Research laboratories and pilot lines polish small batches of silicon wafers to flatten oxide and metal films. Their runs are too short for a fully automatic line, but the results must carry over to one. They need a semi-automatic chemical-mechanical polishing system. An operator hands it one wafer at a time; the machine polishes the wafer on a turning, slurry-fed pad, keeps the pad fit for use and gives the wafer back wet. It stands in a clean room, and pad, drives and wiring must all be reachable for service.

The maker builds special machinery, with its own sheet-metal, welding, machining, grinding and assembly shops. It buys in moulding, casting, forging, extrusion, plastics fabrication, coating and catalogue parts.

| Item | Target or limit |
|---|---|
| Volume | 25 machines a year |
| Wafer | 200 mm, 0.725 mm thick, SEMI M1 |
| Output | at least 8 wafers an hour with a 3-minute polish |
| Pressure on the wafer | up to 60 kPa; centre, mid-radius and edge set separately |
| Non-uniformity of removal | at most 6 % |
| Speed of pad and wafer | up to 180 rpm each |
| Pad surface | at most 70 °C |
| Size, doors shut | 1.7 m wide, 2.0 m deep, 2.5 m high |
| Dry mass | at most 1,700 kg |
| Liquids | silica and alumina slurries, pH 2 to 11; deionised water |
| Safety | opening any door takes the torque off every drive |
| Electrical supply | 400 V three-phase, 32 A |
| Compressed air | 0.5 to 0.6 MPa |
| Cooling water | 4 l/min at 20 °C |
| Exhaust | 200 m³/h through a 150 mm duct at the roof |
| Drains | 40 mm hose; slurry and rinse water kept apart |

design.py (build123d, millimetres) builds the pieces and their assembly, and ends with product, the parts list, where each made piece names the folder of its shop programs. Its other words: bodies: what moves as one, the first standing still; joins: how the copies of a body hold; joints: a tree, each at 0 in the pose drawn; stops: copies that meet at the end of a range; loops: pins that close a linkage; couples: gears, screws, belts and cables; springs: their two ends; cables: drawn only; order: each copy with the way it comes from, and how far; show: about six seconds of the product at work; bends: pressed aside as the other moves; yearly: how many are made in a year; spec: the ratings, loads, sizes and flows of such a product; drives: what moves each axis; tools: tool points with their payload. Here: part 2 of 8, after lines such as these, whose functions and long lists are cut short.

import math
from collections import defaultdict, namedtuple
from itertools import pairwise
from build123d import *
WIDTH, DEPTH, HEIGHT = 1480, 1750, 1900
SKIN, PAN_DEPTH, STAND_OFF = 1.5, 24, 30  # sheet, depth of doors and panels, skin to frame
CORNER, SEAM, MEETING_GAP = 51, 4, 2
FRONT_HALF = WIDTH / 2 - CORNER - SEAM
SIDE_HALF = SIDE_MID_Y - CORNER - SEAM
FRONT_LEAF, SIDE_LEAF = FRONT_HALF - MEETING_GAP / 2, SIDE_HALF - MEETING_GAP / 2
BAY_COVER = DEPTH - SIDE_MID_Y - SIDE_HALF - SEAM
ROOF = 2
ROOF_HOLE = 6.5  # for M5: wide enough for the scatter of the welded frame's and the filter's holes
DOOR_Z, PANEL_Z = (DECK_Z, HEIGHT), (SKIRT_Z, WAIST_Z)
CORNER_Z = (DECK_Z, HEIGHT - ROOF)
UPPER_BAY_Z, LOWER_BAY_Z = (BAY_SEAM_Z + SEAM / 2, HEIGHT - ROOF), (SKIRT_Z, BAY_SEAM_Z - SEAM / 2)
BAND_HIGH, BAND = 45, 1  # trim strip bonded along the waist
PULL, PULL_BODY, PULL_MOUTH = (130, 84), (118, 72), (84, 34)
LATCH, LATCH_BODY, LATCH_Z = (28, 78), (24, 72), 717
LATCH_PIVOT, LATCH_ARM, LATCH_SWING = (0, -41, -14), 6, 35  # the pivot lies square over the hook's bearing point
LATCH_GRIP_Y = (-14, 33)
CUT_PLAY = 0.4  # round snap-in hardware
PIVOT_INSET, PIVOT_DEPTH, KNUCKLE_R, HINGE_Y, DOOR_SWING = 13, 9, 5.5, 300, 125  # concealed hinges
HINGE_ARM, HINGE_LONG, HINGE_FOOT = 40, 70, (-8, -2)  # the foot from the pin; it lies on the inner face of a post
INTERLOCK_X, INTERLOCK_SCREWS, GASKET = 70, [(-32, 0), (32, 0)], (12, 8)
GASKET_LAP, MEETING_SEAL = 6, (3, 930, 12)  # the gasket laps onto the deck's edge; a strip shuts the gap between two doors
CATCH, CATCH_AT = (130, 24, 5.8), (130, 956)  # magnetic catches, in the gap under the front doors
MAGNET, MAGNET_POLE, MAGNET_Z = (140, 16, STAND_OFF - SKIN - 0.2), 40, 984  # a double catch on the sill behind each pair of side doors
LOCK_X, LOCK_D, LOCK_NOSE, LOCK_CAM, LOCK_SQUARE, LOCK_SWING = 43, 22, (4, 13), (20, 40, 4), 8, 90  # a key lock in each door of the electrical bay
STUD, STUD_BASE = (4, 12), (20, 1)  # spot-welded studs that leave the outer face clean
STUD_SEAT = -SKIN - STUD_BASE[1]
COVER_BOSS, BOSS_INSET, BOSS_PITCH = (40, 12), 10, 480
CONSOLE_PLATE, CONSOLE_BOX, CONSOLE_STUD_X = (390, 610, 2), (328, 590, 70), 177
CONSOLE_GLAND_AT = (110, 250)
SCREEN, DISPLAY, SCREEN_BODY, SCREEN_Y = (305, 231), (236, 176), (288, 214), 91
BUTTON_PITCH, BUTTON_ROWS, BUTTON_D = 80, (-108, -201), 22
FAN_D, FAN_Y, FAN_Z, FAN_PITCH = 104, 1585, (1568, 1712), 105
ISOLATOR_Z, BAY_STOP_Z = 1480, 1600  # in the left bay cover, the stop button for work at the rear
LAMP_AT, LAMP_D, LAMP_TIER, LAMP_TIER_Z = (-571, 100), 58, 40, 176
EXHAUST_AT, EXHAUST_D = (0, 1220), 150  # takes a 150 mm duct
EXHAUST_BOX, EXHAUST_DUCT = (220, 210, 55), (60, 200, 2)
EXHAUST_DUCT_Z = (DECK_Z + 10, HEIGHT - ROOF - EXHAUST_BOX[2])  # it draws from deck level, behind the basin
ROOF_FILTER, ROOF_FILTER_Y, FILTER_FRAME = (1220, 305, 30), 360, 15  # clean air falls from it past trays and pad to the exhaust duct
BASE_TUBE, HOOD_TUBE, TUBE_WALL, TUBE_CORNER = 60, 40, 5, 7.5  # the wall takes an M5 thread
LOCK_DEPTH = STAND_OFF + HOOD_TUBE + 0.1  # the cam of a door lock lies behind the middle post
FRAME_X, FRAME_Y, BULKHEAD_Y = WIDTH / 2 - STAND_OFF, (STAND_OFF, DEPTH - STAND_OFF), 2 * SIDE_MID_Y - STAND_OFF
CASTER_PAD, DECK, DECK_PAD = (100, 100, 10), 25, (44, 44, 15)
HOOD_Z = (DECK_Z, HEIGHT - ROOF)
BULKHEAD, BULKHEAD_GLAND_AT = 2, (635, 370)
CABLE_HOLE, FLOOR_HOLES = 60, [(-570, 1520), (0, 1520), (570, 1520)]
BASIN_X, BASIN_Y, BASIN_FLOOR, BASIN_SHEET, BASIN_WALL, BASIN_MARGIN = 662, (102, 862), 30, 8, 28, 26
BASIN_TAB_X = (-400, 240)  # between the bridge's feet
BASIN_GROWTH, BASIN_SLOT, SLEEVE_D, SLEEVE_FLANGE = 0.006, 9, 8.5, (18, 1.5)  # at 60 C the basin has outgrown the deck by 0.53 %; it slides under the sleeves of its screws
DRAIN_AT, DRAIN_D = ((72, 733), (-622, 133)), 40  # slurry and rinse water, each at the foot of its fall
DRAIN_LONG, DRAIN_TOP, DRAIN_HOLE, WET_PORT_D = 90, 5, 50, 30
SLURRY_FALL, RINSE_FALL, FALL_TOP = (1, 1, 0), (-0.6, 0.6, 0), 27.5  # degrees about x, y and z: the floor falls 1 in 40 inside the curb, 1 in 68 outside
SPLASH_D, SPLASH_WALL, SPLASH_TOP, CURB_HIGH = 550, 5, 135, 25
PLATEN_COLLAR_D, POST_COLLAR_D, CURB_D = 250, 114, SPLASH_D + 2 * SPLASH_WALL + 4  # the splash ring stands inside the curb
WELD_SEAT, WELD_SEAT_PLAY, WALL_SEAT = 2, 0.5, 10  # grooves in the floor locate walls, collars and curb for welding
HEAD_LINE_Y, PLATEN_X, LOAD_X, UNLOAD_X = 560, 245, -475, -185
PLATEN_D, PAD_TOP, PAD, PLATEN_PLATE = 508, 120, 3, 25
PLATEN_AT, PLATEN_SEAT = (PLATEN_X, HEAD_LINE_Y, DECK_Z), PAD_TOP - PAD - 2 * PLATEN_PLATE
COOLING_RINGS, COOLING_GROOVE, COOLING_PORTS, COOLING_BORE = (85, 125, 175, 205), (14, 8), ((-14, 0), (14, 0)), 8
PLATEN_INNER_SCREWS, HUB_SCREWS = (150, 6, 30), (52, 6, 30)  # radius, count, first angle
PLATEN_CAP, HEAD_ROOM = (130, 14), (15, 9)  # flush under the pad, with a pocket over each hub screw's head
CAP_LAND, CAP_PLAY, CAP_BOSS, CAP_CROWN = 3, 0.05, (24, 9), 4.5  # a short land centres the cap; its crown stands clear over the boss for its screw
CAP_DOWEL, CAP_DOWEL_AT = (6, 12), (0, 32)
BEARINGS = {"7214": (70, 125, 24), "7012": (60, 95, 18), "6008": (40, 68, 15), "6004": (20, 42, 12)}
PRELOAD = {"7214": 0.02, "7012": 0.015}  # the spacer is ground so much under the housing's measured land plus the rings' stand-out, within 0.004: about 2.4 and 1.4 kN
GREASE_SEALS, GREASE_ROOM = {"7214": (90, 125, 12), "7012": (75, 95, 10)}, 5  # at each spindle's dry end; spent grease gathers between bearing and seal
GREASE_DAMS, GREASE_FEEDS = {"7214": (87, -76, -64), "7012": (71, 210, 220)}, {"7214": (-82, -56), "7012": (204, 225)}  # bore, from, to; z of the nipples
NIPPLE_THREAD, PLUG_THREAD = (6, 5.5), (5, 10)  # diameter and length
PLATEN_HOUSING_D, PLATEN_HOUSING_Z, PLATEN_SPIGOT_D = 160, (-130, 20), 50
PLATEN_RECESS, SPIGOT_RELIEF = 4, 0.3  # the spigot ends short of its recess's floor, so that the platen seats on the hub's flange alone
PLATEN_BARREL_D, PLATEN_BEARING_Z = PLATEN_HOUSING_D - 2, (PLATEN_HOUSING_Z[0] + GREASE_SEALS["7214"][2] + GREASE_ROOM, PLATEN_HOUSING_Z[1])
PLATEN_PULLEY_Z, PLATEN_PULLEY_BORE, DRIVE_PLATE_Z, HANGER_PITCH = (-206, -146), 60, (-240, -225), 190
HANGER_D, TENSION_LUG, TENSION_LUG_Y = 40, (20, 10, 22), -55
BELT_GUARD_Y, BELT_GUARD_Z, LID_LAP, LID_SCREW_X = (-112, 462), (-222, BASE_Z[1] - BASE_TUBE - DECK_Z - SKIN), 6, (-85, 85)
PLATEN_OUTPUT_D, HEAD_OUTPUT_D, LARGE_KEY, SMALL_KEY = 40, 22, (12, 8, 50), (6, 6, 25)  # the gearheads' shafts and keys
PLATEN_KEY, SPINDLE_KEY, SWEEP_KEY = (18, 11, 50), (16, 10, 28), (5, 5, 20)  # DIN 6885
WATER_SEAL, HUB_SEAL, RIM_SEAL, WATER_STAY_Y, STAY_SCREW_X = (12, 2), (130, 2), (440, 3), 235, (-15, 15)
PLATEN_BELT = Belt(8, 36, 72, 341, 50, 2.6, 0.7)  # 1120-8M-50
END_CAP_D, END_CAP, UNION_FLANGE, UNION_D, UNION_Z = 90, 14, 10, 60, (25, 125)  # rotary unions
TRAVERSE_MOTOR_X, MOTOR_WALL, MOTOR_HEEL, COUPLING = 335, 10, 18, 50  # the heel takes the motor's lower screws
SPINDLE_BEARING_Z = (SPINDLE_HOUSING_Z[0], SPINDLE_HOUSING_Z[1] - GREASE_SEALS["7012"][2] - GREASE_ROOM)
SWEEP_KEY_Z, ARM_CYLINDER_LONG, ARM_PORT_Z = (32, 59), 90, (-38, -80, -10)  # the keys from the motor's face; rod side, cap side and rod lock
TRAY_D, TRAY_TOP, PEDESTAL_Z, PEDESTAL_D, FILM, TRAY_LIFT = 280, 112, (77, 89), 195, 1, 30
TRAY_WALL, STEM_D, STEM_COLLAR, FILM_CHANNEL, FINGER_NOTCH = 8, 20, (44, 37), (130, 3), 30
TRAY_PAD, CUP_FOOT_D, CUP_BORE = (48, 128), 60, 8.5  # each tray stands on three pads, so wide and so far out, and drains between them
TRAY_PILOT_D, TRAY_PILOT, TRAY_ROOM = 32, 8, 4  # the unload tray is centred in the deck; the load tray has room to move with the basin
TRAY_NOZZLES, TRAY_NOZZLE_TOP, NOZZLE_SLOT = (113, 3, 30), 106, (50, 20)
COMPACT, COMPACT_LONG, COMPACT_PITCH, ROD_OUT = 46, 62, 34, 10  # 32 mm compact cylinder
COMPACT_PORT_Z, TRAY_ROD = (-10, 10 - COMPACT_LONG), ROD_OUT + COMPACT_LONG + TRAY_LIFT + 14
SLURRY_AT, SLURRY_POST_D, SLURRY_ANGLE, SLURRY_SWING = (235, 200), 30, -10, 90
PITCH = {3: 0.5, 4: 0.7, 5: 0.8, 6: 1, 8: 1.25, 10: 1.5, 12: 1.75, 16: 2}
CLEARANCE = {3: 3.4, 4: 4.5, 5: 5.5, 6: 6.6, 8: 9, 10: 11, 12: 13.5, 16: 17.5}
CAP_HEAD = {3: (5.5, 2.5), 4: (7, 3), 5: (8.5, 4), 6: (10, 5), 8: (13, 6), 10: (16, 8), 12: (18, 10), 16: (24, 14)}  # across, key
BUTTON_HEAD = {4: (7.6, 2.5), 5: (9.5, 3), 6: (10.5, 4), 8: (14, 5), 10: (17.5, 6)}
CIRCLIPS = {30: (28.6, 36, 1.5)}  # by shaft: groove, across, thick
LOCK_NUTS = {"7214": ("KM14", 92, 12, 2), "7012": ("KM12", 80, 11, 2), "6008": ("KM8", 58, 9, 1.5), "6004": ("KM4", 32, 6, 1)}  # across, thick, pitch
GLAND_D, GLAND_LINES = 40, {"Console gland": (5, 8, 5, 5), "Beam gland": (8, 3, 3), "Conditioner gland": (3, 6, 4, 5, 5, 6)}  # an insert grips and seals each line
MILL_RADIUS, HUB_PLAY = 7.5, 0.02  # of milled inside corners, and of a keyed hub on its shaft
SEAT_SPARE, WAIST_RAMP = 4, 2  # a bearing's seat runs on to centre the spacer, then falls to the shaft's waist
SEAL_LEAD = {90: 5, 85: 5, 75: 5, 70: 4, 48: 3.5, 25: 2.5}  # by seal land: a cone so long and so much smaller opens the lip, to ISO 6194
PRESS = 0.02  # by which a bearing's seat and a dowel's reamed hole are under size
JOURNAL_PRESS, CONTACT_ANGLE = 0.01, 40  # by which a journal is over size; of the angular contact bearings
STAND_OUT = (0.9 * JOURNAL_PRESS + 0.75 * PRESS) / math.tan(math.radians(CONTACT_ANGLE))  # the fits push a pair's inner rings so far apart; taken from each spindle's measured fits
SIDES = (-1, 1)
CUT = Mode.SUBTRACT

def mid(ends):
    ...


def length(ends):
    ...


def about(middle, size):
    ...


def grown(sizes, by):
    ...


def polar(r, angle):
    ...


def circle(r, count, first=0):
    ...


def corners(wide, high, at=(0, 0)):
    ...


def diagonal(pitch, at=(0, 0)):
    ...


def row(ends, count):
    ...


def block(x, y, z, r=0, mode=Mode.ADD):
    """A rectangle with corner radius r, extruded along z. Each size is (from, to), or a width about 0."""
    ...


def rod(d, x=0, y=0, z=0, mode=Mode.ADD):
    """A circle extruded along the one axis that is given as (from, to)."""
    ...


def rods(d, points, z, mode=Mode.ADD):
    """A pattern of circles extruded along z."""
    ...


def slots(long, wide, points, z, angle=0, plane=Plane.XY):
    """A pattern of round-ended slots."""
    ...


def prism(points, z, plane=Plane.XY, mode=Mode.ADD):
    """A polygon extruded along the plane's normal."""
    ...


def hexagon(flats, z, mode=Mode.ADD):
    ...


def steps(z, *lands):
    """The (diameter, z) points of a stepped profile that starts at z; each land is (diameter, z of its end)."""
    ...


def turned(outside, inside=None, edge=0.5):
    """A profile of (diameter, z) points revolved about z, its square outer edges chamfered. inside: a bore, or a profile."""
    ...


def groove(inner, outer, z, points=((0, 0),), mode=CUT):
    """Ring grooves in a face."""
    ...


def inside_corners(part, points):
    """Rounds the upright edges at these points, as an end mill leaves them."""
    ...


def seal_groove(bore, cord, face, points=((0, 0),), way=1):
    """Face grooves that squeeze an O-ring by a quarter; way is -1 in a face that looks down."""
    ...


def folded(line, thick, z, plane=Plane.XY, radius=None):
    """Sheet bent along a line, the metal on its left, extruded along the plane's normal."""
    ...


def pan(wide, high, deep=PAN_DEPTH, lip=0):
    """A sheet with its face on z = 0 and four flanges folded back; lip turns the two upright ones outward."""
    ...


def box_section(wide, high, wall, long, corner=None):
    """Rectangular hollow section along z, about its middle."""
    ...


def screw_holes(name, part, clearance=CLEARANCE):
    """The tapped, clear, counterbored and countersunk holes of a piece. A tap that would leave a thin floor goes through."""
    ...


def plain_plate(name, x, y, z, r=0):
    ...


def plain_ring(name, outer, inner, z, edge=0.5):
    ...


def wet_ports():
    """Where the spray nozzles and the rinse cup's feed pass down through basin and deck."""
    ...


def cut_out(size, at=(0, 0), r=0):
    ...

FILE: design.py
def corner_fold(side_leg, z):
    """A cover round an upright edge of the frame, about the middle of its outer corner."""
    folded([(-CORNER, STAND_OFF), (-CORNER, 0), (0, 0), (0, side_leg), (-STAND_OFF, side_leg)], SKIN, about(0, length(z)))


def make_upper_corner_cover():
    with BuildPart() as cover:
        corner_fold(CORNER, CORNER_Z)
    return cover.part


def make_lower_corner_cover():
    with BuildPart() as cover:
        corner_fold(CORNER, PANEL_Z)
    return cover.part


def make_lower_bay_cover():
    with BuildPart() as cover:
        corner_fold(BAY_COVER, LOWER_BAY_Z)
    return cover.part


def make_fan_cover():
    """It stands on its head at the right rear corner."""
    with BuildPart() as cover:
        corner_fold(BAY_COVER, UPPER_BAY_Z)
        for z in FAN_Z:
            rod(FAN_D, (-SKIN, 0), DEPTH - FAN_Y, mid(UPPER_BAY_Z) - z, CUT)
    return cover.part


def make_filter_cover():
    """The fan cover the other way up, so that air comes in low, with isolator and stop button above."""
    with BuildPart() as cover:
        add(make_fan_cover())
        for z in (ISOLATOR_Z, BAY_STOP_Z):
            rod(BUTTON_D + 0.5, (-SKIN, 0), DEPTH - FAN_Y, z - mid(UPPER_BAY_Z), CUT)
    return cover.part


def make_cover_boss():
    return plain_plate("Cover boss", *COVER_BOSS, (SKIN - STAND_OFF, 0))


def make_panel_spacer():
    return plain_ring("Panel spacer", 20, 0, (0, STAND_OFF - SKIN))


def make_front_band():
    return plain_plate("Front band", FRONT_LEAF, BAND_HIGH, (0, BAND))


def make_side_band():
    return plain_plate("Side band", SIDE_LEAF, BAND_HIGH, (0, BAND))


def make_corner_band():
    with BuildPart() as band:
        folded([(-CORNER, -BAND), (BAND, -BAND), (BAND, CORNER)], BAND, about(0, BAND_HIGH), radius=2 * SKIN)
    return band.part


def make_roof():
    through = (-ROOF, 0)
    with BuildPart() as roof:
        block(2 * FRAME_X, FRAME_Y, through)
        for side in SIDES:
            for y in ((0, CORNER), (DEPTH - BAY_COVER, DEPTH)):
                block((side * (WIDTH / 2 - CORNER), side * WIDTH / 2), y, through, r=2 * SKIN)
        rod(EXHAUST_D - 4, *EXHAUST_AT, through, CUT)
        rod(30, *LAMP_AT, through, CUT)
        slots(80, 6, [(x, y) for x in row((-528, 528), 12) for y in row(about(ROOF_FILTER_Y, 240), 9)], through)  # over the filter
        screw_holes("Roof", roof.part, CLEARANCE | {5: ROOF_HOLE})
    return roof.part


def make_exhaust_collar():
    return plain_ring("Exhaust collar", EXHAUST_D, EXHAUST_D - 4, (0, 50), edge=0)


def make_exhaust_box():
    """Open at the top, it joins the duct to the roof's collar; silicone seals its rim and corners."""
    deep, wide, _ = EXHAUST_DUCT
    with BuildPart() as box:
        pan(*EXHAUST_BOX)
        cut_out((wide - 6, deep - 14), (0, (deep - EXHAUST_BOX[1]) / 2 + 4), r=3)
    return box.part


def make_exhaust_duct():
    """Its foot is cut on the slant, so that the mouth looks toward +x and down."""
    (deep, wide, _), foot = EXHAUST_DUCT, -length(EXHAUST_DUCT_Z) / 2
    with BuildPart() as duct:
        box_section(*EXHAUST_DUCT, length(EXHAUST_DUCT_Z))
        prism([(-deep / 2, foot), (deep / 2, foot), (deep / 2, foot + deep)], about(0, wide), Plane.XZ, CUT)
    return duct.part


def make_roof_filter():
    """A pleated pack in a frame, whose top is z = 0."""
    wide, long = grown(ROOF_FILTER[:2], -2 * FILTER_FRAME)
    pleats = [(x, -4 - 20 * (k % 2)) for k, x in enumerate(row(about(0, wide), 59))]  # every eighth pleat
    with BuildPart() as panel:
        block(*ROOF_FILTER[:2], (-ROOF_FILTER[2], 0))
        block(wide, long, (-ROOF_FILTER[2], 0), mode=CUT)
        prism(pleats + [(x, z - 2) for x, z in reversed(pleats)], about(0, long), Plane.XZ)
        screw_holes("Roof filter", panel.part)
    return panel.part


def make_bulkhead():
    """Half of the wall between the wet chamber and the electrical bay."""
    with BuildPart() as wall:
        block((MEETING_GAP / 2, FRAME_X - HOOD_TUBE - 1), length(HOOD_Z) - 8, (0, BULKHEAD), r=2)
        rods(GLAND_D + 0.5, [(BULKHEAD_GLAND_AT[0], side * BULKHEAD_GLAND_AT[1]) for side in SIDES], (0, BULKHEAD), CUT)
        screw_holes("Bulkhead", wall.part)
    return wall.part


def make_bay_floor():
    with BuildPart() as floor:
        block(2 * (FRAME_X - HOOD_TUBE), (BULKHEAD_Y + 2, FRAME_Y[1] - 6), (0, BULKHEAD), r=2)
        rods(CABLE_HOLE, FLOOR_HOLES, (0, BULKHEAD), CUT)
        screw_holes("Bay floor", floor.part)
    return floor.part


def button_places():
    return [(x * BUTTON_PITCH, y) for y in BUTTON_ROWS for x in (-1, 0, 1)]


def make_console_plate():
    through = (-CONSOLE_PLATE[2], 0)
    with BuildPart() as plate:
        block(*CONSOLE_PLATE[:2], through, r=4)
        block(SCREEN_BODY[0] + CUT_PLAY, about(SCREEN_Y, SCREEN_BODY[1] + CUT_PLAY), through, mode=CUT)
        rods(BUTTON_D + 0.3, button_places(), through, CUT)
        rods(CLEARANCE[4], console_studs(), through, CUT)
    return plate.part


def console_studs():
    return [(side * CONSOLE_STUD_X, y) for side in SIDES for y in (-200, 200)]


def make_console_box():
    deep = CONSOLE_BOX[2]
    with BuildPart() as box:
        pan(*CONSOLE_BOX, lip=(CONSOLE_PLATE[0] - CONSOLE_BOX[0]) / 2)
        rods(5, console_studs(), (-deep, SKIN - deep), CUT)
        rod(20.5, *CONSOLE_GLAND_AT, (-SKIN, 0), CUT)
    return box.part


# ---------------------------------------------------------------- Bought door and panel hardware
def barbs(wide, along, sheet=SKIN):
    """Two catches that spring out behind the sheet."""
    for side in SIDES:
        x = side * wide / 2
        prism([(x, -sheet), (x + side * 0.8, -sheet), (x, -sheet - 5)], about(0, along), Plane.XZ)


def make_pull():
    with BuildPart() as pull:
        block(*PULL, (0, 3), r=3)
        chamfer(pull.edges().group_by(Axis.Z)[-1], 1.2)
        block(*PULL_BODY, (-22, 0), r=3)
        block(*PULL_MOUTH, (0, 3), r=2, mode=CUT)
        block(PULL_MOUTH[0], (-PULL_MOUTH[1] / 2, PULL_BODY[1] / 2 - 2), (-20, 0), r=2, mode=CUT)
        for side in SIDES:
            block(about(side * (PULL_BODY[0] / 2 - 8), 13), PULL_BODY[1] - 4, (-22, 0), mode=CUT)
        barbs(PULL_BODY[0], 30)
    return pull.part


def make_latch_body():
    """Two cheeks behind the panel carry the pin. The lever's arm lies on the floor when shut, and meets the slope under the trigger when open."""
    _, y, z = LATCH_PIVOT
    floor = z - LATCH_ARM / 2
    stop = [Vector(y, z) + Vector(along, LATCH_ARM / 2).rotate(Axis.Z, LATCH_SWING) for along in (26, 6)]
    with BuildPart() as body:
        block(*LATCH, (0, 2.5), r=3)
        block(*LATCH_BODY, (-20, 0), r=1)
        block(LATCH_BODY[0], (y - 6, 0), (-20, z + 6))
        block(*grown(LATCH_BODY, -4), (0, 2.5), mode=CUT)
        prism([*stop, (y - 6, z + 6), (y - 6, -20), (y + 18, -20), (y + 18, floor), (30, floor), (34, -3), (34, 3)], about(0, 20), Plane.YZ, CUT)
        prism([(LATCH_BODY[1] / 2, -4), (LATCH_BODY[1] / 2, -20), (LATCH_BODY[1] / 2 - 4, -20)], about(0, LATCH_BODY[0]), Plane.YZ, CUT)
        rod(4, about(0, 20), y, z)
        block(16, (-33, -27), (0, 2), r=2)
        barbs(LATCH_BODY[0], 30)
    return body.part


def make_latch_lever():
    """The ramp of its hook draws the panel in; shut, it stands at dead centre, where no pull can turn it."""
    _, y, z = LATCH_PIVOT
    hook = [(y + 8, z), (y + 2, z), (y + 2, -STAND_OFF), (y - 1, -STAND_OFF), (y - 6, -STAND_OFF - 1.5), (y - 6, -STAND_OFF - 5), (y + 8, -STAND_OFF - 5)]
    with BuildPart() as lever:
        block(19.6, LATCH_GRIP_Y, (-2, 3), r=1)
        block(12, (LATCH_GRIP_Y[0], LATCH_GRIP_Y[0] + LATCH_ARM), (z - LATCH_ARM / 2, -2))
        block(12, (y, LATCH_GRIP_Y[0]), about(z, LATCH_ARM))
        rod(7.8, about(0, 19.6), y, z)
        prism(hook, about(0, 12), Plane.YZ)
        rod(4.1, about(0, 20), y, z, CUT)
    return lever.part


def make_hinge_frame_leaf():
    """About its pin, which lies along y. The door's edge meets the arm at full swing."""
    stop = [tuple(a + b for a, b in zip(polar(KNUCKLE_R, 90 - DOOR_SWING), polar(along, -DOOR_SWING))) for along in (2, PIVOT_INSET + 1)]
    with BuildPart() as leaf:
        rod(10, y=about(0, HINGE_ARM))
        rod(6, y=about(0, HINGE_LONG))
        prism([(0, 0), *stop, (-4, -18), *[(x, -24) for x in reversed(HINGE_FOOT)], (-12, -13), (-4, 2)], about(0, HINGE_ARM), Plane.XZ)
        block(HINGE_FOOT, HINGE_LONG, (-52, -24))
        screw_holes("Hinge frame leaf", leaf.part)
    return leaf.part


def make_hinge_door_leaf():
    with BuildPart() as leaf:
        block((-30, KNUCKLE_R), HINGE_LONG, (KNUCKLE_R, PIVOT_DEPTH - SKIN))
        for side in SIDES:
            knuckle = (side * (HINGE_ARM / 2 + 0.1), side * HINGE_LONG / 2)
            rod(2 * KNUCKLE_R, y=knuckle)
            block(2 * KNUCKLE_R, knuckle, (0, KNUCKLE_R))
        rod(6.1, y=about(0, HINGE_LONG), mode=CUT)
    return leaf.part


def door_gasket(half, lap=0, catches=()):
    wide, thick = GASKET
    outer = (2 * half + 6, length(DOOR_Z))
    with BuildPart() as gasket:
        block(outer[0], (-outer[1] / 2 - lap, outer[1] / 2), (0, thick))
        block(*grown(outer, -2 * wide), (0, thick), mode=CUT)
        for side in catches:
            block(about(side * CATCH_AT[0], CATCH[0]), about(CATCH_AT[1] - mid(DOOR_Z), CATCH[1]), (0, thick), mode=CUT)
    return gasket.part


def make_front_gasket():
    return door_gasket(FRONT_HALF, GASKET_LAP, SIDES)


def make_side_gasket():
    return door_gasket(SIDE_HALF, GASKET_LAP)


def make_rear_gasket():
    return door_gasket(FRONT_HALF)


def make_meeting_seal():
    thick, long, wide = MEETING_SEAL
    return plain_plate("Meeting seal", (-thick, 0), long, (0, wide))


def make_door_catch():
    return plain_plate("Door catch", *CATCH[:2], (0, CATCH[2]), r=1)


def make_door_magnet():
    """A pole for each door; their meeting flanges pass between."""
    wide, high, out = MAGNET
    with BuildPart() as catch:
        block(wide, high, (0, out), r=2)
        block(wide - 2 * MAGNET_POLE, high, (4, out), mode=CUT)
        screw_holes("Door magnet", catch.part)
    return catch.part


def make_lock_barrel():
    """A nose keys it in the door; a quadrant cut from its end stops the spindle's lug both ways."""
    with BuildPart() as barrel:
        turned(steps(0.3 - LOCK_DEPTH, (LOCK_D - 2, -20), (LOCK_D, 0), (28, 4)), steps(0.3 - LOCK_DEPTH, (14.1, -8), (18, 4)))
        block(LOCK_NOSE[0], (LOCK_D / 2 - 1, LOCK_NOSE[1]), (0.2 - SKIN, 0))
        block((-2, LOCK_D), (-LOCK_D, 2), (-LOCK_DEPTH, 5 - LOCK_DEPTH), mode=CUT)
    return barrel.part


def make_lock_spindle():
    """Only a triangular key turns it; its sealing ring keeps it where it is left."""
    with BuildPart() as spindle:
        turned(steps(-LOCK_DEPTH, (14, -8), (17.8, -5)), edge=0)
        prism(circle(5.5, 3, 90), (-5, 3))
        block(4, (-9.5, 0), (-LOCK_DEPTH, 4.8 - LOCK_DEPTH))
        block(LOCK_SQUARE, LOCK_SQUARE, (0.5 - LOCK_DEPTH - LOCK_CAM[2], -LOCK_DEPTH), r=1)
        screw_holes("Lock spindle", spindle.part)
    return spindle.part


def make_lock_cam():
    """A ramp on each edge of its arm draws the door onto the gasket."""
    wide, reach, thick = LOCK_CAM
    with BuildPart() as cam:
        block(wide, (-reach, wide / 2), (-thick, 0), r=3)
        for side in SIDES:
            prism([(side * 3, 0), (side * wide / 2, 0), (side * wide / 2, 1 - thick)], (wide / 2, reach), Plane.XZ, CUT)
        prism([(5 - reach, 0), (-reach, 0), (-reach, 1 - thick)], about(0, wide), Plane.YZ, CUT)
        block(LOCK_SQUARE + 0.1, LOCK_SQUARE + 0.1, (-thick, 0), mode=CUT)
    return cam.part


def make_door_interlock():
    return plain_plate("Door interlock", 88, (-26, 0), (-60, -14), r=2)


def make_interlock_target():
    with BuildPart() as target:
        block(80, 22, (STUD_SEAT - 7, STUD_SEAT), r=3)
        block(44, 22, (-14, STUD_SEAT), r=3)
        rods(CLEARANCE[4], INTERLOCK_SCREWS, (-14, 0), CUT)
    return target.part


def make_weld_stud():
    with BuildPart() as stud:
        turned(steps(-STUD[1], (STUD[0], -STUD_BASE[1]), (STUD_BASE[0], 0)), edge=0)
    return stud.part


def make_touch_screen():
    with BuildPart() as screen:
        block(*SCREEN, (0, 5), r=4)
        block(*DISPLAY, (4, 5), mode=CUT)
        block(*SCREEN_BODY, (-42, 0), r=2)
        for side in SIDES:
            block(about(side * (SCREEN_BODY[0] / 2 - 3), 3), 140, (-42, 0), mode=CUT)
        barbs(SCREEN_BODY[0], 60, CONSOLE_PLATE[2])
    return screen.part


def make_display():
    return plain_plate("Display", *DISPLAY, (4, 4.8))


def make_button_collar():
    with BuildPart() as collar:
        turned(steps(-20, (BUTTON_D, 0), (29, 9)), edge=1)
        rod(22, z=(3, 9), mode=CUT)
    return collar.part


def make_button_cap():
    return plain_ring("Button cap", 22, 0, (3, 12), edge=1)


def make_stop_collar():
    with BuildPart() as collar:
        turned(steps(-20, (BUTTON_D, 0), (30, 12)), edge=1)
        rod(20, z=(3, 12), mode=CUT)
    return collar.part


def make_stop_mushroom():
    with BuildPart() as head:
        turned(steps(3, (20, 19), (40, 32)), edge=0)
        fillet(head.edges().sort_by(Axis.Z)[-1], 5)
    return head.part


def switch_block(wide, deep):
    """The contacts behind a 22 mm operator; its ring nut draws the operator onto the panel."""
    with BuildPart() as contacts:
        rod(30, z=(-8, 0))
        block(wide, wide + 8, (-deep, -8), r=3)
        rod(BUTTON_D, z=(-20, 0), mode=CUT)
    return contacts.part


def make_contact_block():
    return switch_block(30, 46)


def make_isolator_switch():
    return switch_block(54, 75)


def make_isolator_handle():
    with BuildPart() as handle:
        block(66, 66, (0, 5), r=5)
        turned(steps(-20, (BUTTON_D, 0), (50, 14)))
        block(12, 56, (14, 32), r=4)
    return handle.part


def make_lamp_foot():
    with BuildPart() as foot:
        turned([(70, 0), (70, 8), (42, 8), (42, 26), (36, 38), (26, 44)], 14, edge=0)
        for side in SIDES:
            rod(16, (side * 12, side * 23), 0, 24)
        screw_holes("Lamp foot", foot.part)
    return foot.part


def make_lamp_pole():
    return plain_ring("Lamp pole", 24, 14, (44, 122), edge=0)


def make_lamp_body():
    with BuildPart() as body:
        turned([(28, 122), (30, 134), (42, 144), (LAMP_D, 146), (LAMP_D, LAMP_TIER_Z)], edge=0)
    return body.part


def make_lamp_tier():
    with BuildPart() as tier:
        turned(steps(0, (LAMP_D - 3, 2), (LAMP_D, LAMP_TIER)), edge=1)
    return tier.part


def make_fan():
    """Its guard fills the opening in the cover."""
    with BuildPart() as fan:
        block(120, 120, (-7, 0), r=6)
        rod(118, z=(-38, -7))
        rod(FAN_D - 0.4, z=(0, SKIN + 2))
        rod(FAN_D - 6, z=(-38, SKIN + 2), mode=CUT)
        rod(44, z=(-34, SKIN + 2))
        for d in (52, 66, 80):
            groove(d, d + 7, (0, SKIN + 2), mode=Mode.ADD)
        block(FAN_D - 4, 5, (0, SKIN + 2))
        block(5, FAN_D - 4, (0, SKIN + 2))
        with Locations((0, 0, -20)), PolarLocations(32, 7):
            Box(28, 30, 1.5, rotation=(35, 0, 0))
        rods(CLEARANCE[4], diagonal(FAN_PITCH), (-7, 0), CUT)
    return fan.part


def make_inlet_filter():
    """It snaps into the cover from outside, and comes out for a new mat."""
    skirt = FAN_D - CUT_PLAY
    with BuildPart() as inlet:
        turned([(skirt, -SKIN - 6), (FAN_D + 1, -SKIN), *steps(-SKIN, (skirt, 0), (120, 14))], edge=0)
        groove(skirt - 8, skirt - 3, (-SKIN - 6, 12))
        groove(skirt, 116, (0, 12))
        for d in (24, 38, 52, 66, 80):
            groove(d, d + 8, (2, 14))
        for angle in (0, 60, 120):
            slots(112, 2, [(0, 0)], (-SKIN - 6, 0), angle)
    return inlet.part


# ================================================================ Basin
BASIN_SCREWS = [(x, BASIN_Y[0] - BASIN_MARGIN / 2) for x in (-540, 540)] + [(x, BASIN_Y[1] + BASIN_MARGIN / 2) for x in about(mid(BASIN_TAB_X), length(BASIN_TAB_X) - 40)]
BASIN_RINGS = {"Platen collar": (PLATEN_COLLAR_D, PLATEN_AT[:2]), "Splash curb": (CURB_D, PLATEN_AT[:2]), "Post collar": (POST_COLLAR_D, SLURRY_AT)}
TRAY_AT = [(x, HEAD_LINE_Y) for x in (LOAD_X, UNLOAD_X)]
Fall = namedtuple("Fall", "tilt floor middle size corner islands")


def basin_slots():
    """The (place, length, angle) of each screw's slot. All point at the unload tray's pilot, from which the basin grows."""
    rays = [Vector(at) - Vector(TRAY_AT[1]) for at in BASIN_SCREWS]
    return [(at, BASIN_SLOT + 2 * math.ceil(BASIN_GROWTH * ray.length), math.degrees(math.atan2(ray.Y, ray.X))) for at, ray in zip(BASIN_SCREWS, rays)]


def basin_seats():
    """The (inner, outer, place) of the grooves that locate collars, curb and tray walls."""
    rings = [(d, SPLASH_WALL, at) for d, at in BASIN_RINGS.values()] + [(TRAY_D, TRAY_WALL, at) for at in TRAY_AT]
    return [(d - 2 * wall - WELD_SEAT_PLAY, d + (4 if d == CURB_D else WELD_SEAT_PLAY), at) for d, wall, at in rings]


def basin_falls():
    """The two sloping pockets of the floor, each as it lies when tilted level. Round islands carry what is welded on."""
    def fall(tilt, highest, middle, size, corner, islands):
        def tilted(at, z=BASIN_FLOOR):
            return tuple((Rot(*tilt) * Pos(*at, z)).position)
        return Fall(tilt, tilted(highest, FALL_TOP)[2], tilted(middle)[:2], size, corner, [(d, tilted(at)[:2]) for d, at in islands])

    platen, sump, (u, v) = PLATEN_AT[:2], SPLASH_D - 2 * SPLASH_WALL - 4, polar(SPLASH_D / 2, -45)
    pads = [(TRAY_PAD[0], (x + a, y + b)) for x, y in TRAY_AT for a, b in circle(TRAY_PAD[1], *TRAY_NOZZLES[1:])]
    islands = [(CURB_D, platen), (POST_COLLAR_D + 8, SLURRY_AT), (CUP_FOOT_D + 6, wet_ports()[-1]), *[(STEM_COLLAR[0] + 6, at) for at in TRAY_AT], *pads]
    inside = grown((2 * BASIN_X, length(BASIN_Y)), -2 * BASIN_SHEET)
    return [fall(SLURRY_FALL, (PLATEN_X + u, HEAD_LINE_Y + v), platen, sump, None, [(PLATEN_COLLAR_D + 8, platen)]),
            fall(RINSE_FALL, (BASIN_X, BASIN_Y[1]), (0, mid(BASIN_Y)), inside, DRAIN_D / 2, islands)]


def make_basin_floor():
    through, seat = (0, BASIN_FLOOR), (BASIN_FLOOR - WELD_SEAT, BASIN_FLOOR)
    with BuildPart() as floor:
        block(2 * BASIN_X, (BASIN_Y[0] - BASIN_MARGIN, BASIN_Y[1]), through)
        block(BASIN_TAB_X, (BASIN_Y[1], BASIN_Y[1] + BASIN_MARGIN), through)
        inside_corners(floor, [(x, BASIN_Y[1], 0) for x in BASIN_TAB_X])
        for side, y in zip(SIDES, BASIN_Y):
            block(2 * BASIN_X, (y - side * WALL_SEAT, y + side * WELD_SEAT_PLAY), seat, mode=CUT)
            block((side * (BASIN_X - WALL_SEAT), side * BASIN_X), BASIN_Y, seat, mode=CUT)
        for inner, outer, at in basin_seats():
            groove(inner, outer, seat, [at])
        for fall in basin_falls():
            with BuildSketch(Plane(Rot(*fall.tilt).inverse()).offset(fall.floor)) as pocket:
                with Locations(fall.middle):
                    RectangleRounded(*fall.size, fall.corner) if fall.corner else Circle(fall.size / 2)
                for d, at in fall.islands:
                    with Locations(at):
                        Circle(d / 2, mode=CUT)
            extrude(pocket.sketch, amount=BASIN_FLOOR, mode=CUT)
        rod(PLATEN_COLLAR_D - 2 * SPLASH_WALL, PLATEN_X, HEAD_LINE_Y, through, CUT)
        rod(POST_COLLAR_D - 2 * SPLASH_WALL, *SLURRY_AT, through, CUT)
        rods(TRAY_PILOT_D, TRAY_AT, through, CUT)
        rods(DRAIN_D, DRAIN_AT, through, CUT)
        for at, long, angle in basin_slots():
            slots(long, BASIN_SLOT, [at], through, angle)
        screw_holes("Basin floor", floor.part)
        rod(CUP_BORE, *wet_ports()[-1], through, CUT)
    return floor.part

def make_basin_sleeve():
    with BuildPart() as sleeve:
        turned(steps(0, (SLEEVE_D, BASIN_FLOOR), (SLEEVE_FLANGE[0], BASIN_FLOOR + SLEEVE_FLANGE[1])), CLEARANCE[6], edge=0)
    return sleeve.part


def make_basin_long_wall():
    return plain_plate("Basin long wall", 2 * BASIN_X, BASIN_SHEET, (-WELD_SEAT, BASIN_WALL))


def make_basin_end_wall():
    return plain_plate("Basin end wall", BASIN_SHEET, length(BASIN_Y) - 2 * BASIN_SHEET, (-WELD_SEAT, BASIN_WALL))


def make_platen_collar():
    return plain_ring("Platen collar", PLATEN_COLLAR_D, PLATEN_COLLAR_D - 2 * SPLASH_WALL, (-WELD_SEAT, BASIN_WALL), edge=0)


def make_post_collar():
    return plain_ring("Post collar", POST_COLLAR_D, POST_COLLAR_D - 2 * SPLASH_WALL, (-WELD_SEAT, BASIN_WALL), edge=0)


def make_drain_spigot():
    return plain_ring("Drain spigot", DRAIN_D, DRAIN_D - 6, (-DRAIN_LONG, 0), edge=0)


def make_drain_coupling():
    """A rubber sleeve stretched over spigot and hose, which meet on z = 0, with a worm-drive band round each."""
    with BuildPart() as coupling:
        rod(DRAIN_D + 8, z=about(0, 64))
        for z in about(0, 40):
            rod(DRAIN_D + 10, z=about(z, 12))
            block((0, DRAIN_D / 2 + 14), 16, about(z, 12), r=2)
            rod(7, DRAIN_D / 2 + 9, (0, 15), z)
        rod(DRAIN_D - 0.5, z=about(0, 64), mode=CUT)
    return coupling.part


def make_splash_curb():
    return plain_ring("Splash curb", CURB_D, CURB_D - 2 * SPLASH_WALL, (-WELD_SEAT, CURB_HIGH), edge=0)


def make_splash_ring():
    return plain_ring("Splash ring", SPLASH_D, SPLASH_D - 2 * SPLASH_WALL, (0, SPLASH_TOP - BASIN_FLOOR), edge=0)


# ================================================================ Standard and bought drive parts
def make_screw(kind, d, long):
    """Its origin is the middle of the face that bears on the work (the top of a countersunk or set screw)."""
    tip = [(0.8 * d, -long), (d, 0.1 * d - long)]
    with BuildPart() as screw:
        if kind == "Cap":
            head, key = CAP_HEAD[d]
            turned([*tip, (d, 0), (head, 0), (head, 0.9 * d), (0.9 * head, d)], edge=0)
            hexagon(key, (0.45 * d, d), CUT)
        elif kind == "Button":
            head, key = BUTTON_HEAD[d]
            turned([*tip, (d, 0), (head, 0), (head, 0.08 * d), (0.9 * head, 0.22 * d), (0.48 * head, 0.55 * d)], edge=0)
            hexagon(key, (0.15 * d, d), CUT)
        elif kind in ("Countersunk", "Vented"):
            turned([*tip, (d, -0.62 * d), (2.24 * d, 0)], d / 3 if kind == "Vented" else 0, edge=0)
            hexagon(BUTTON_HEAD[d][1], (-0.44 * d, 0), CUT)
        else:
            turned([*tip, (d, 0)], edge=0)
            hexagon(d / 2, (-d / 2, 0), CUT)
    return screw.part


def make_nut(d, flats, thick):
    with BuildPart() as nut:
        hexagon(flats, (0, thick))
        rod(d, z=(0, thick), mode=CUT)
    return nut.part


def make_washer(bore, outer, thick):
    return plain_ring("Washer", outer, bore, (0, thick), edge=0)


def make_end_washer(thread, outer, thick):
    return make_washer(CLEARANCE[thread], outer, thick)


def make_dowel(d, long):
    return plain_ring("Dowel", d, 0, (0, long), edge=d / 10)


def make_circlip(shaft_d):
    bore, outer, thick = CIRCLIPS[shaft_d]
    with BuildPart() as clip:
        groove(bore, outer, (0, thick), mode=Mode.ADD)
        block((0, outer), 2.5, (0, thick), mode=CUT)
    return clip.part


def clipped_end(shaft_d, z):
    """The lands of a running shaft whose circlip lies on z."""
    bore, _, thick = CIRCLIPS[shaft_d]
    return [(shaft_d - 0.05, z), (bore, z + thick + 0.1), (shaft_d - 0.05, z + 5)]


def make_o_ring(bore, cord):
    with BuildPart() as ring:
        Torus((bore + cord) / 2, cord / 2)
    return ring.part


def make_lip_seal(bore, outer, wide):
    with BuildPart() as seal:
        turned(steps(0, (outer, wide)), [(bore + 3, 0), (bore, wide - 2), (bore, wide - 1), (bore + 2, wide)], edge=0)
        groove(bore + 6, outer - 4, (2, wide))
    return seal.part


def race_d(size):
    """Where a bearing's inner ring ends."""
    bore, outer, _ = BEARINGS[size]
    return bore + 0.32 * (outer - bore)


def make_inner_ring(size):
    bore, _, wide = BEARINGS[size]
    return plain_ring("Inner ring", race_d(size), bore, (0, wide), edge=0.6)


def make_outer_ring(size):
    _, outer, wide = BEARINGS[size]
    return plain_ring("Outer ring", outer, race_d(size) + 0.1, (0, wide), edge=0.3)


def journal_d(size):
    """A k5 seat for the bearing's inner ring."""
    return BEARINGS[size][0] + JOURNAL_PRESS


def seat_d(size):
    """An N7 seat for the bearing's outer ring."""
    return BEARINGS[size][1] - PRESS


Journal = namedtuple("Journal", "size first_seat waist second_seat relief thread")


def journal_lands(size, shoulder, nut, end, sleeve=0):
    """The (from, to) of each land of a shaft in a pair of bearings, from its shoulder to the end of the lock nut's thread. A sleeve shares the second seat."""
    way, seat, relief = math.copysign(1, nut - shoulder), BEARINGS[size][2] + SEAT_SPARE, 2 * LOCK_NUTS[size][3]
    return Journal(size, *pairwise([shoulder, shoulder + way * seat, nut - way * (seat + sleeve), nut - way, nut + way * (relief - 1), end]))


def journal_profile(journal):
    """Its (diameter, z) points from the lowest up. The first bearing slides freely over the waist."""
    bore, pitch, seat = BEARINGS[journal.size][0], LOCK_NUTS[journal.size][3], journal_d(journal.size)
    (start, end), way = journal.waist, 1 if length(journal.waist) > 0 else -1
    points = [*[(seat, z) for z in journal.first_seat], (bore - 1, start + way * WAIST_RAMP), (bore - 1, end - way * WAIST_RAMP),
              *steps(end, (seat, journal.relief[0]), (bore - 1.5 * pitch, journal.relief[1]), (bore, journal.thread[1]))]
    return points[::way]


def bearing_spacer(size, z):
    """A sleeve between the inner rings of a pair: the lock nut clamps it, and its length sets the preload."""
    bore, _, wide = BEARINGS[size]
    over_land = STAND_OUT - PRELOAD[size] if size in PRELOAD else 0
    return plain_ring("Spacer", math.floor(race_d(size)) - 1, bore + 0.2, about(mid(z), length(z) - 2 * wide + over_land), edge=0.3)


def sleeve_long(size):
    return GREASE_ROOM + GREASE_SEALS[size][2]


def seal_sleeve(size):
    """The grease seal's land, clamped between lock nut and inner ring. Its cone, at z = 0, opens the lip."""
    land = GREASE_SEALS[size][0]
    with BuildPart() as sleeve:
        turned([(land - SEAL_LEAD[land], 0), *steps(SEAL_LEAD[land], (land, sleeve_long(size)))], journal_d(size) + 2 * HUB_PLAY, edge=0.3)
    return sleeve.part


def grease_ways(thread, heights, outside):
    """Tapping holes along x that run on into the bore."""
    for z in heights:
        rod(thread[0] - PITCH[thread[0]], (0, outside / 2), 0, z, CUT)


def make_grease_nipple():
    """DIN 71412 A; its taper thread points down."""
    d, long = NIPPLE_THREAD
    with BuildPart() as nipple:
        turned([*steps(-long, (d, 3)), (4.5, 5), (4.5, 6.5), (6.5, 8), (4.5, 10)], edge=0)
        hexagon(7, (0, 3))
        rod(2, z=(-long, 8), mode=CUT)
    return nipple.part


def make_lock_nut(size):
    """A slotted nut for the bearing of that size."""
    _, outer, thick, _ = LOCK_NUTS[size]
    with BuildPart() as nut:
        turned([(race_d(size) - 1, 0), (outer, thick / 3), (outer, thick)], BEARINGS[size][0], edge=0)
        with PolarLocations(outer / 2, 4):
            Box(5, 6, 2 * thick, mode=CUT)
    return nut.part


def make_key(wide, high, long):
    """Parallel key, its length along z and its floor on x = 0."""
    with BuildPart() as key:
        with BuildSketch(Plane.YZ):
            SlotOverall(long, wide, rotation=90)
        extrude(amount=high)
    return key.part


def key_floor(shaft_d, key):
    return shaft_d / 2 - 0.6 * key[1]


def key_seat(shaft_d, key, z):
    slots(key[2], key[0], [(0, z)], (key_floor(shaft_d, key), shaft_d), 90, Plane.YZ)


def tip_d(belt, teeth):
    return teeth * belt.pitch / math.pi - 2 * belt.under


def pulley(belt, teeth, z, bore, key, flanged=False):
    outer = tip_d(belt, teeth)
    with BuildPart() as wheel:
        turned(steps(z[0], (outer, z[1])), bore, edge=0)
        rods(0.62 * belt.pitch, circle(outer / 2 - 0.1 * belt.pitch, teeth), z, CUT)
        if flanged:
            for flange in ((z[0], z[0] + 2), (z[1] - 2, z[1])):
                groove(outer - 12, outer + 8, flange, mode=Mode.ADD)
        block((0, key_floor(bore, key) + key[1] + 0.2), key[0], z, mode=CUT)
    return wheel.part


def toothed_belt(belt):
    """Its back, round the large pulley at the origin and the small one on +y."""
    large, small = tip_d(belt, belt.large) / 2, tip_d(belt, belt.small) / 2
    lean = math.degrees(math.asin((large - small) / belt.centres))
    with BuildPart() as band:
        with BuildSketch():
            for grow, mode in ((belt.thick, Mode.ADD), (0, CUT)):
                (x0, y0), (x1, y1) = polar(large + grow, lean), polar(small + grow, lean)
                with BuildLine():
                    ThreePointArc((-x0, y0), (0, -large - grow), (x0, y0))
                    Line((x0, y0), (x1, belt.centres + y1))
                    ThreePointArc((x1, belt.centres + y1), (0, belt.centres + small + grow), (-x1, belt.centres + y1))
                    Line((-x1, belt.centres + y1), (-x0, y0))
                make_face(mode=mode)
        extrude(amount=belt.wide / 2, both=True)
    return band.part


def motor_case(name, frame, long, pilot, shaft_d, gear=(0, 0)):
    """A servo motor behind z = 0, with its gearhead (square, length) if it has one, encoder cap and connectors."""
    start, half, corner = -gear[1], frame / 2, 0.3 * frame
    outline = [(half, half - corner), (half - corner, half), (corner - half, half), (-half, half - corner)]
    with BuildPart() as case:
        if gear[0]:
            block(gear[0], gear[0], (-0.25 * gear[1], 0), r=gear[0] / 12)
            rod(gear[0] - 2, z=(start, 0))
            block(frame, frame, (start, 0.75 * start), r=frame / 12)
        block(frame, frame, (start - 8, start), r=frame / 12)
        prism(outline + [(-x, -y) for x, y in outline], (start - 0.8 * long, start))
        rod(0.85 * frame, z=(start - long, start))
        block(0.35 * frame, (0, half + 16), (start - 0.9 * long, start - 0.5 * long), r=2)
        rod(pilot - 0.04, z=(0, 3))
        rod(shaft_d + 0.1, z=(-20, 3), mode=CUT)
        screw_holes(name, case.part)
    return case.part


def keyed_output(name, d, seat, key):
    """A gearhead's output shaft, with a shoulder under the pulley's seat."""
    with BuildPart() as shaft:
        turned(steps(-20, (d + 5, seat[0]), (d, seat[1] - 1)))
        key_seat(d, key, mid(seat))
        screw_holes(name, shaft.part)
    return shaft.part


def make_coupling():
    with BuildPart() as coupling:
        turned(steps(0, (40, 15), (34, COUPLING - 15), (40, COUPLING)), steps(0, (14, COUPLING / 2), (15, COUPLING)))
        for z in ((0, 13), (COUPLING - 13, COUPLING)):
            block((0, 20), 1.5, z, mode=CUT)
    return coupling.part


def union_rotor(name, ports, bore):
    """Each passage rises to a cross hole at the height of its port in the housing."""
    with BuildPart() as rotor:
        turned(steps(0, (END_CAP_D, UNION_FLANGE), (UNION_D - 12, UNION_Z[1] - 16)))
        for (x, y), z in zip(ports, union_levels(ports)):
            rod(bore, x, y, (0, z + bore / 2), CUT)
            rod(bore - 1, x, (y, UNION_D), z, CUT)
            groove(UNION_D - 14, UNION_D, about(z, bore))
        screw_holes(name, rotor.part)
    return rotor.part


def union_levels(ports):
    return row((UNION_Z[0] + 16, UNION_Z[1] - 30), len(ports))


def union_housing(name, ports, bore):
    with BuildPart() as housing:
        turned(steps(UNION_Z[0], (UNION_D, UNION_Z[1])), edge=1)
        for z in union_levels(ports):
            rod(bore + 8, (0, UNION_D / 2 + 16), 0, z)
            rod(bore, (0, UNION_D / 2 + 16), 0, z, CUT)
        rod(UNION_D - 11.9, z=(UNION_Z[0], UNION_Z[1] - 15.9), mode=CUT)
        screw_holes(name, housing.part)
    return housing.part


def end_cap(name, ports, bore, seal):
    """It holds the pulley on its shaft and carries the rotary union."""
    with BuildPart() as cap:
        turned(steps(0, (END_CAP_D, END_CAP)))
        rods(bore, ports, (0, END_CAP), CUT)
        seal_groove(*seal, 0, ports, way=-1)
        seal_groove(*seal, END_CAP, ports)
        screw_holes(name, cap.part)
    return cap.part


def flatted_rod(long, play=0, mode=Mode.ADD):
    """A piston rod below z = 0; two flats keep it from turning."""
    with BuildSketch() as section:
        Circle(8 + play / 2)
        Rectangle(14 + play, 20, mode=Mode.INTERSECT)
    extrude(section.sketch, amount=-long, mode=mode)


def compact_case(name, bore_depth, long=COMPACT_LONG, ports=COMPACT_PORT_Z):
    with BuildPart() as case:
        block(COMPACT, COMPACT, (-long, 0), r=4)
        for z in ports:
            rod(10, 0, (0, COMPACT / 2 + 12), z)
        flatted_rod(bore_depth, 0.1, CUT)
        screw_holes(name, case.part)
    return case.part


def make_compact_cylinder():
    return compact_case("Compact cylinder", 50, ARM_CYLINDER_LONG, ARM_PORT_Z)


def make_compact_rod():
    """Its origin is the shoulder under the thread."""
    with BuildPart() as piston_rod:
        flatted_rod(50 + ROD_OUT)
        rod(8, z=(0, 10))
    return piston_rod.part


def make_tray_cylinder():
    return compact_case("Tray cylinder", COMPACT_LONG)


def make_tray_rod():
    """A hollow through rod, with a barb for the pedestal's vacuum at its lower end."""
    with BuildPart() as piston_rod:
        flatted_rod(TRAY_ROD - 10)
        turned(steps(-TRAY_ROD, (5, 0), (8, 10)), edge=0)
        rod(3, z=(-TRAY_ROD, 10), mode=CUT)
    return piston_rod.part


# ================================================================ Platen
def bearing_seats(size, z, shoulder, top):
    """The bore of a housing with a bearing at each end of z. A dam close round the spacer gives each open bearing a grease room of its own."""
    (_, outer, wide), dam = BEARINGS[size], GREASE_DAMS.get(size)
    between = [(outer - shoulder, dam[1]), (dam[0], dam[2])] if dam else []
    return [(seat_d(size), z[0] + wide), *between, (outer - shoulder, z[1] - wide), (seat_d(size), top)]


PLATEN_RELIEF_Z, SPINDLE_RELIEF_Z = PLATEN_BEARING_Z[0] - GREASE_ROOM / 2, SPINDLE_BEARING_Z[1] + GREASE_ROOM / 2


def make_platen_housing():
    low, top = PLATEN_HOUSING_Z
    with BuildPart() as housing:
        turned(steps(low, (PLATEN_BARREL_D, -DECK), (PLATEN_HOUSING_D - 0.05, 0), (230, top)),
               steps(low, *bearing_seats("7214", PLATEN_BEARING_Z, 13, top)), edge=1)
        screw_holes("Platen housing", housing.part)
        grease_ways(NIPPLE_THREAD, GREASE_FEEDS["7214"], PLATEN_BARREL_D)
        grease_ways(PLUG_THREAD, [PLATEN_RELIEF_Z], PLATEN_BARREL_D)
    return housing.part


def make_platen_spacer():
    return bearing_spacer("7214", PLATEN_BEARING_Z)


def make_platen_seal_sleeve():
    return seal_sleeve("7214")


def make_platen_seal_cap():
    with BuildPart() as cap:
        turned(steps(0, (170, 18)), steps(0, (100, 6), (110, 18)), edge=1)
        screw_holes("Platen seal cap", cap.part)
    return cap.part


PLATEN_JOURNAL = journal_lands("7214", *PLATEN_HOUSING_Z[::-1], PLATEN_PULLEY_Z[1], sleeve_long("7214"))


def make_platen_shaft():
    low, shoulder = PLATEN_PULLEY_Z
    lead, floor = SEAL_LEAD[85], PLATEN_SEAT + PLATEN_RECESS
    hub = [(85 - lead, PLATEN_HOUSING_Z[1])] + steps(PLATEN_HOUSING_Z[1] + lead, (85, PLATEN_SEAT - 22), (144, PLATEN_SEAT), (PLATEN_SPIGOT_D - 0.08, floor - SPIGOT_RELIEF))
    with BuildPart() as shaft:
        turned(steps(low, (PLATEN_PULLEY_BORE - HUB_PLAY, shoulder)) + journal_profile(PLATEN_JOURNAL) + hub, edge=1)
        rods(COOLING_BORE, COOLING_PORTS, (low, floor), CUT)
        seal_groove(*WATER_SEAL, floor, COOLING_PORTS)
        seal_groove(*HUB_SEAL, PLATEN_SEAT)
        key_seat(PLATEN_PULLEY_BORE, PLATEN_KEY, mid(PLATEN_PULLEY_Z))
        screw_holes("Platen shaft", shaft.part)
    return shaft.part


def make_platen_base():
    """Water runs out along +x, both ways round four rings, and back along -x."""
    wide, deep = COOLING_GROOVE
    channel, spoke = (PLATEN_PLATE - deep, PLATEN_PLATE), (COOLING_PORTS[1][0], COOLING_RINGS[-1] - 1)
    with BuildPart() as base:
        turned(steps(0, (PLATEN_D, PLATEN_PLATE)), edge=1)
        rod(PLATEN_SPIGOT_D, z=(0, PLATEN_RECESS), mode=CUT)
        groove(PLATEN_D - 16, PLATEN_D - 8, (0, 3))  # drip groove
        for r in COOLING_RINGS:
            groove(2 * r - wide, 2 * r + wide, channel)
        slots(length(spoke) + wide, wide, [(side * mid(spoke), 0) for side in SIDES], channel)
        rods(COOLING_BORE, COOLING_PORTS, (0, PLATEN_PLATE), CUT)
        seal_groove(*RIM_SEAL, PLATEN_PLATE)
        seal_groove(*WATER_SEAL, PLATEN_PLATE, circle(*PLATEN_INNER_SCREWS) + circle(*HUB_SCREWS))
        screw_holes("Platen base", base.part)
    return base.part


def make_platen_top():
    floor = PLATEN_PLATE - PLATEN_CAP[1]
    with BuildPart() as top:
        turned(steps(0, (PLATEN_D, PLATEN_PLATE)))
        rod(PLATEN_CAP[0], z=(floor, PLATEN_PLATE), mode=CUT)
        rod(CAP_BOSS[0], z=(floor, floor + CAP_BOSS[1]))
        rod(CAP_DOWEL[0] - PRESS, *CAP_DOWEL_AT, (floor - CAP_DOWEL[1] / 2, floor), CUT)
        screw_holes("Platen top", top.part)
    return top.part


def make_platen_cap():
    """It covers the hub screws' heads, and is lapped as one with the top, and anodised in one bath with it. A dowel lets it seat only as it was lapped.
    Its screw lies within the circle that the wafer never crosses; a suction cup lifts it out."""
    d, high = PLATEN_CAP
    with BuildPart() as cap:
        turned(steps(0, (d - 1, high - CAP_LAND - 1)) + steps(high - CAP_LAND, (d - CAP_PLAY, high)), edge=0)
        rod(CAP_BOSS[0] + 2, z=(0, high - CAP_CROWN), mode=CUT)
        rod(CAP_DOWEL[0] + 0.2, *CAP_DOWEL_AT, (0, CAP_DOWEL[1] / 2 + 1), CUT)
        rods(HEAD_ROOM[0], circle(*HUB_SCREWS), (0, HEAD_ROOM[1]), CUT)
        screw_holes("Platen cap", cap.part)
    return cap.part


def make_polishing_pad():
    with BuildPart() as pad:
        rod(PLATEN_D, z=(0, PAD))
        for d in range(40, PLATEN_D - 10, 30):
            groove(d, d + 3, (PAD - 0.8, PAD))  # every fifth groove
    return pad.part


def make_platen_pulley():
    return pulley(PLATEN_BELT, PLATEN_BELT.large, about(0, length(PLATEN_PULLEY_Z)), PLATEN_PULLEY_BORE, PLATEN_KEY)


def make_platen_motor_pulley():
    return pulley(PLATEN_BELT, PLATEN_BELT.small, about(0, length(PLATEN_PULLEY_Z)), PLATEN_OUTPUT_D, LARGE_KEY, flanged=True)


def make_platen_belt():
    return toothed_belt(PLATEN_BELT)


def make_platen_motor():
    return motor_case("Platen motor", 176, 220, 130, PLATEN_OUTPUT_D + 5, gear=(142, 190))


def make_platen_motor_shaft():
    return keyed_output("Platen motor shaft", PLATEN_OUTPUT_D, grown(PLATEN_PULLEY_Z, -DRIVE_PLATE_Z[0]), LARGE_KEY)


def make_drive_plate():
    through = (0, length(DRIVE_PLATE_Z))
    with BuildPart() as plate:
        block(HANGER_PITCH + 45, HANGER_PITCH + 60, through, r=10)
        rod(130, z=through, mode=CUT)
        slots(30, CLEARANCE[12], corners(HANGER_PITCH, HANGER_PITCH), through, 90)  # to tension the belt
        screw_holes("Drive plate", plate.part)
    return plate.part


def make_drive_hanger():
    return plain_ring("Drive hanger", HANGER_D, 0, (0, -DECK - DRIVE_PLATE_Z[1]), edge=1)


def make_tension_lug():
    """Its screw pushes on a hanger, and so draws the drive plate and the belt tight."""
    return plain_plate("Tension lug", *TENSION_LUG[:2], (0, TENSION_LUG[2]))


def make_belt_guard():
    """One of two like halves round belt and pulleys."""
    x, (front, rear) = (HANGER_PITCH + HANGER_D) / 2 + SKIN, BELT_GUARD_Y
    with BuildPart() as guard:
        folded([(1, front), (x, front), (x, rear), (1, rear)], SKIN, about(0, length(BELT_GUARD_Z)))
        screw_holes("Belt guard", guard.part)
    return guard.part


def make_guard_floor():
    """Shuts half of the belt guard from below, round the union's flange and up to the drive plate."""
    with BuildPart() as floor:
        block((1, (HANGER_PITCH + HANGER_D) / 2 + SKIN), (BELT_GUARD_Y[0], PLATEN_BELT.centres - (HANGER_PITCH + HANGER_D) / 2 - 4), SKIN)
        rod(END_CAP_D + 8, z=about(0, SKIN), mode=CUT)
    return floor.part
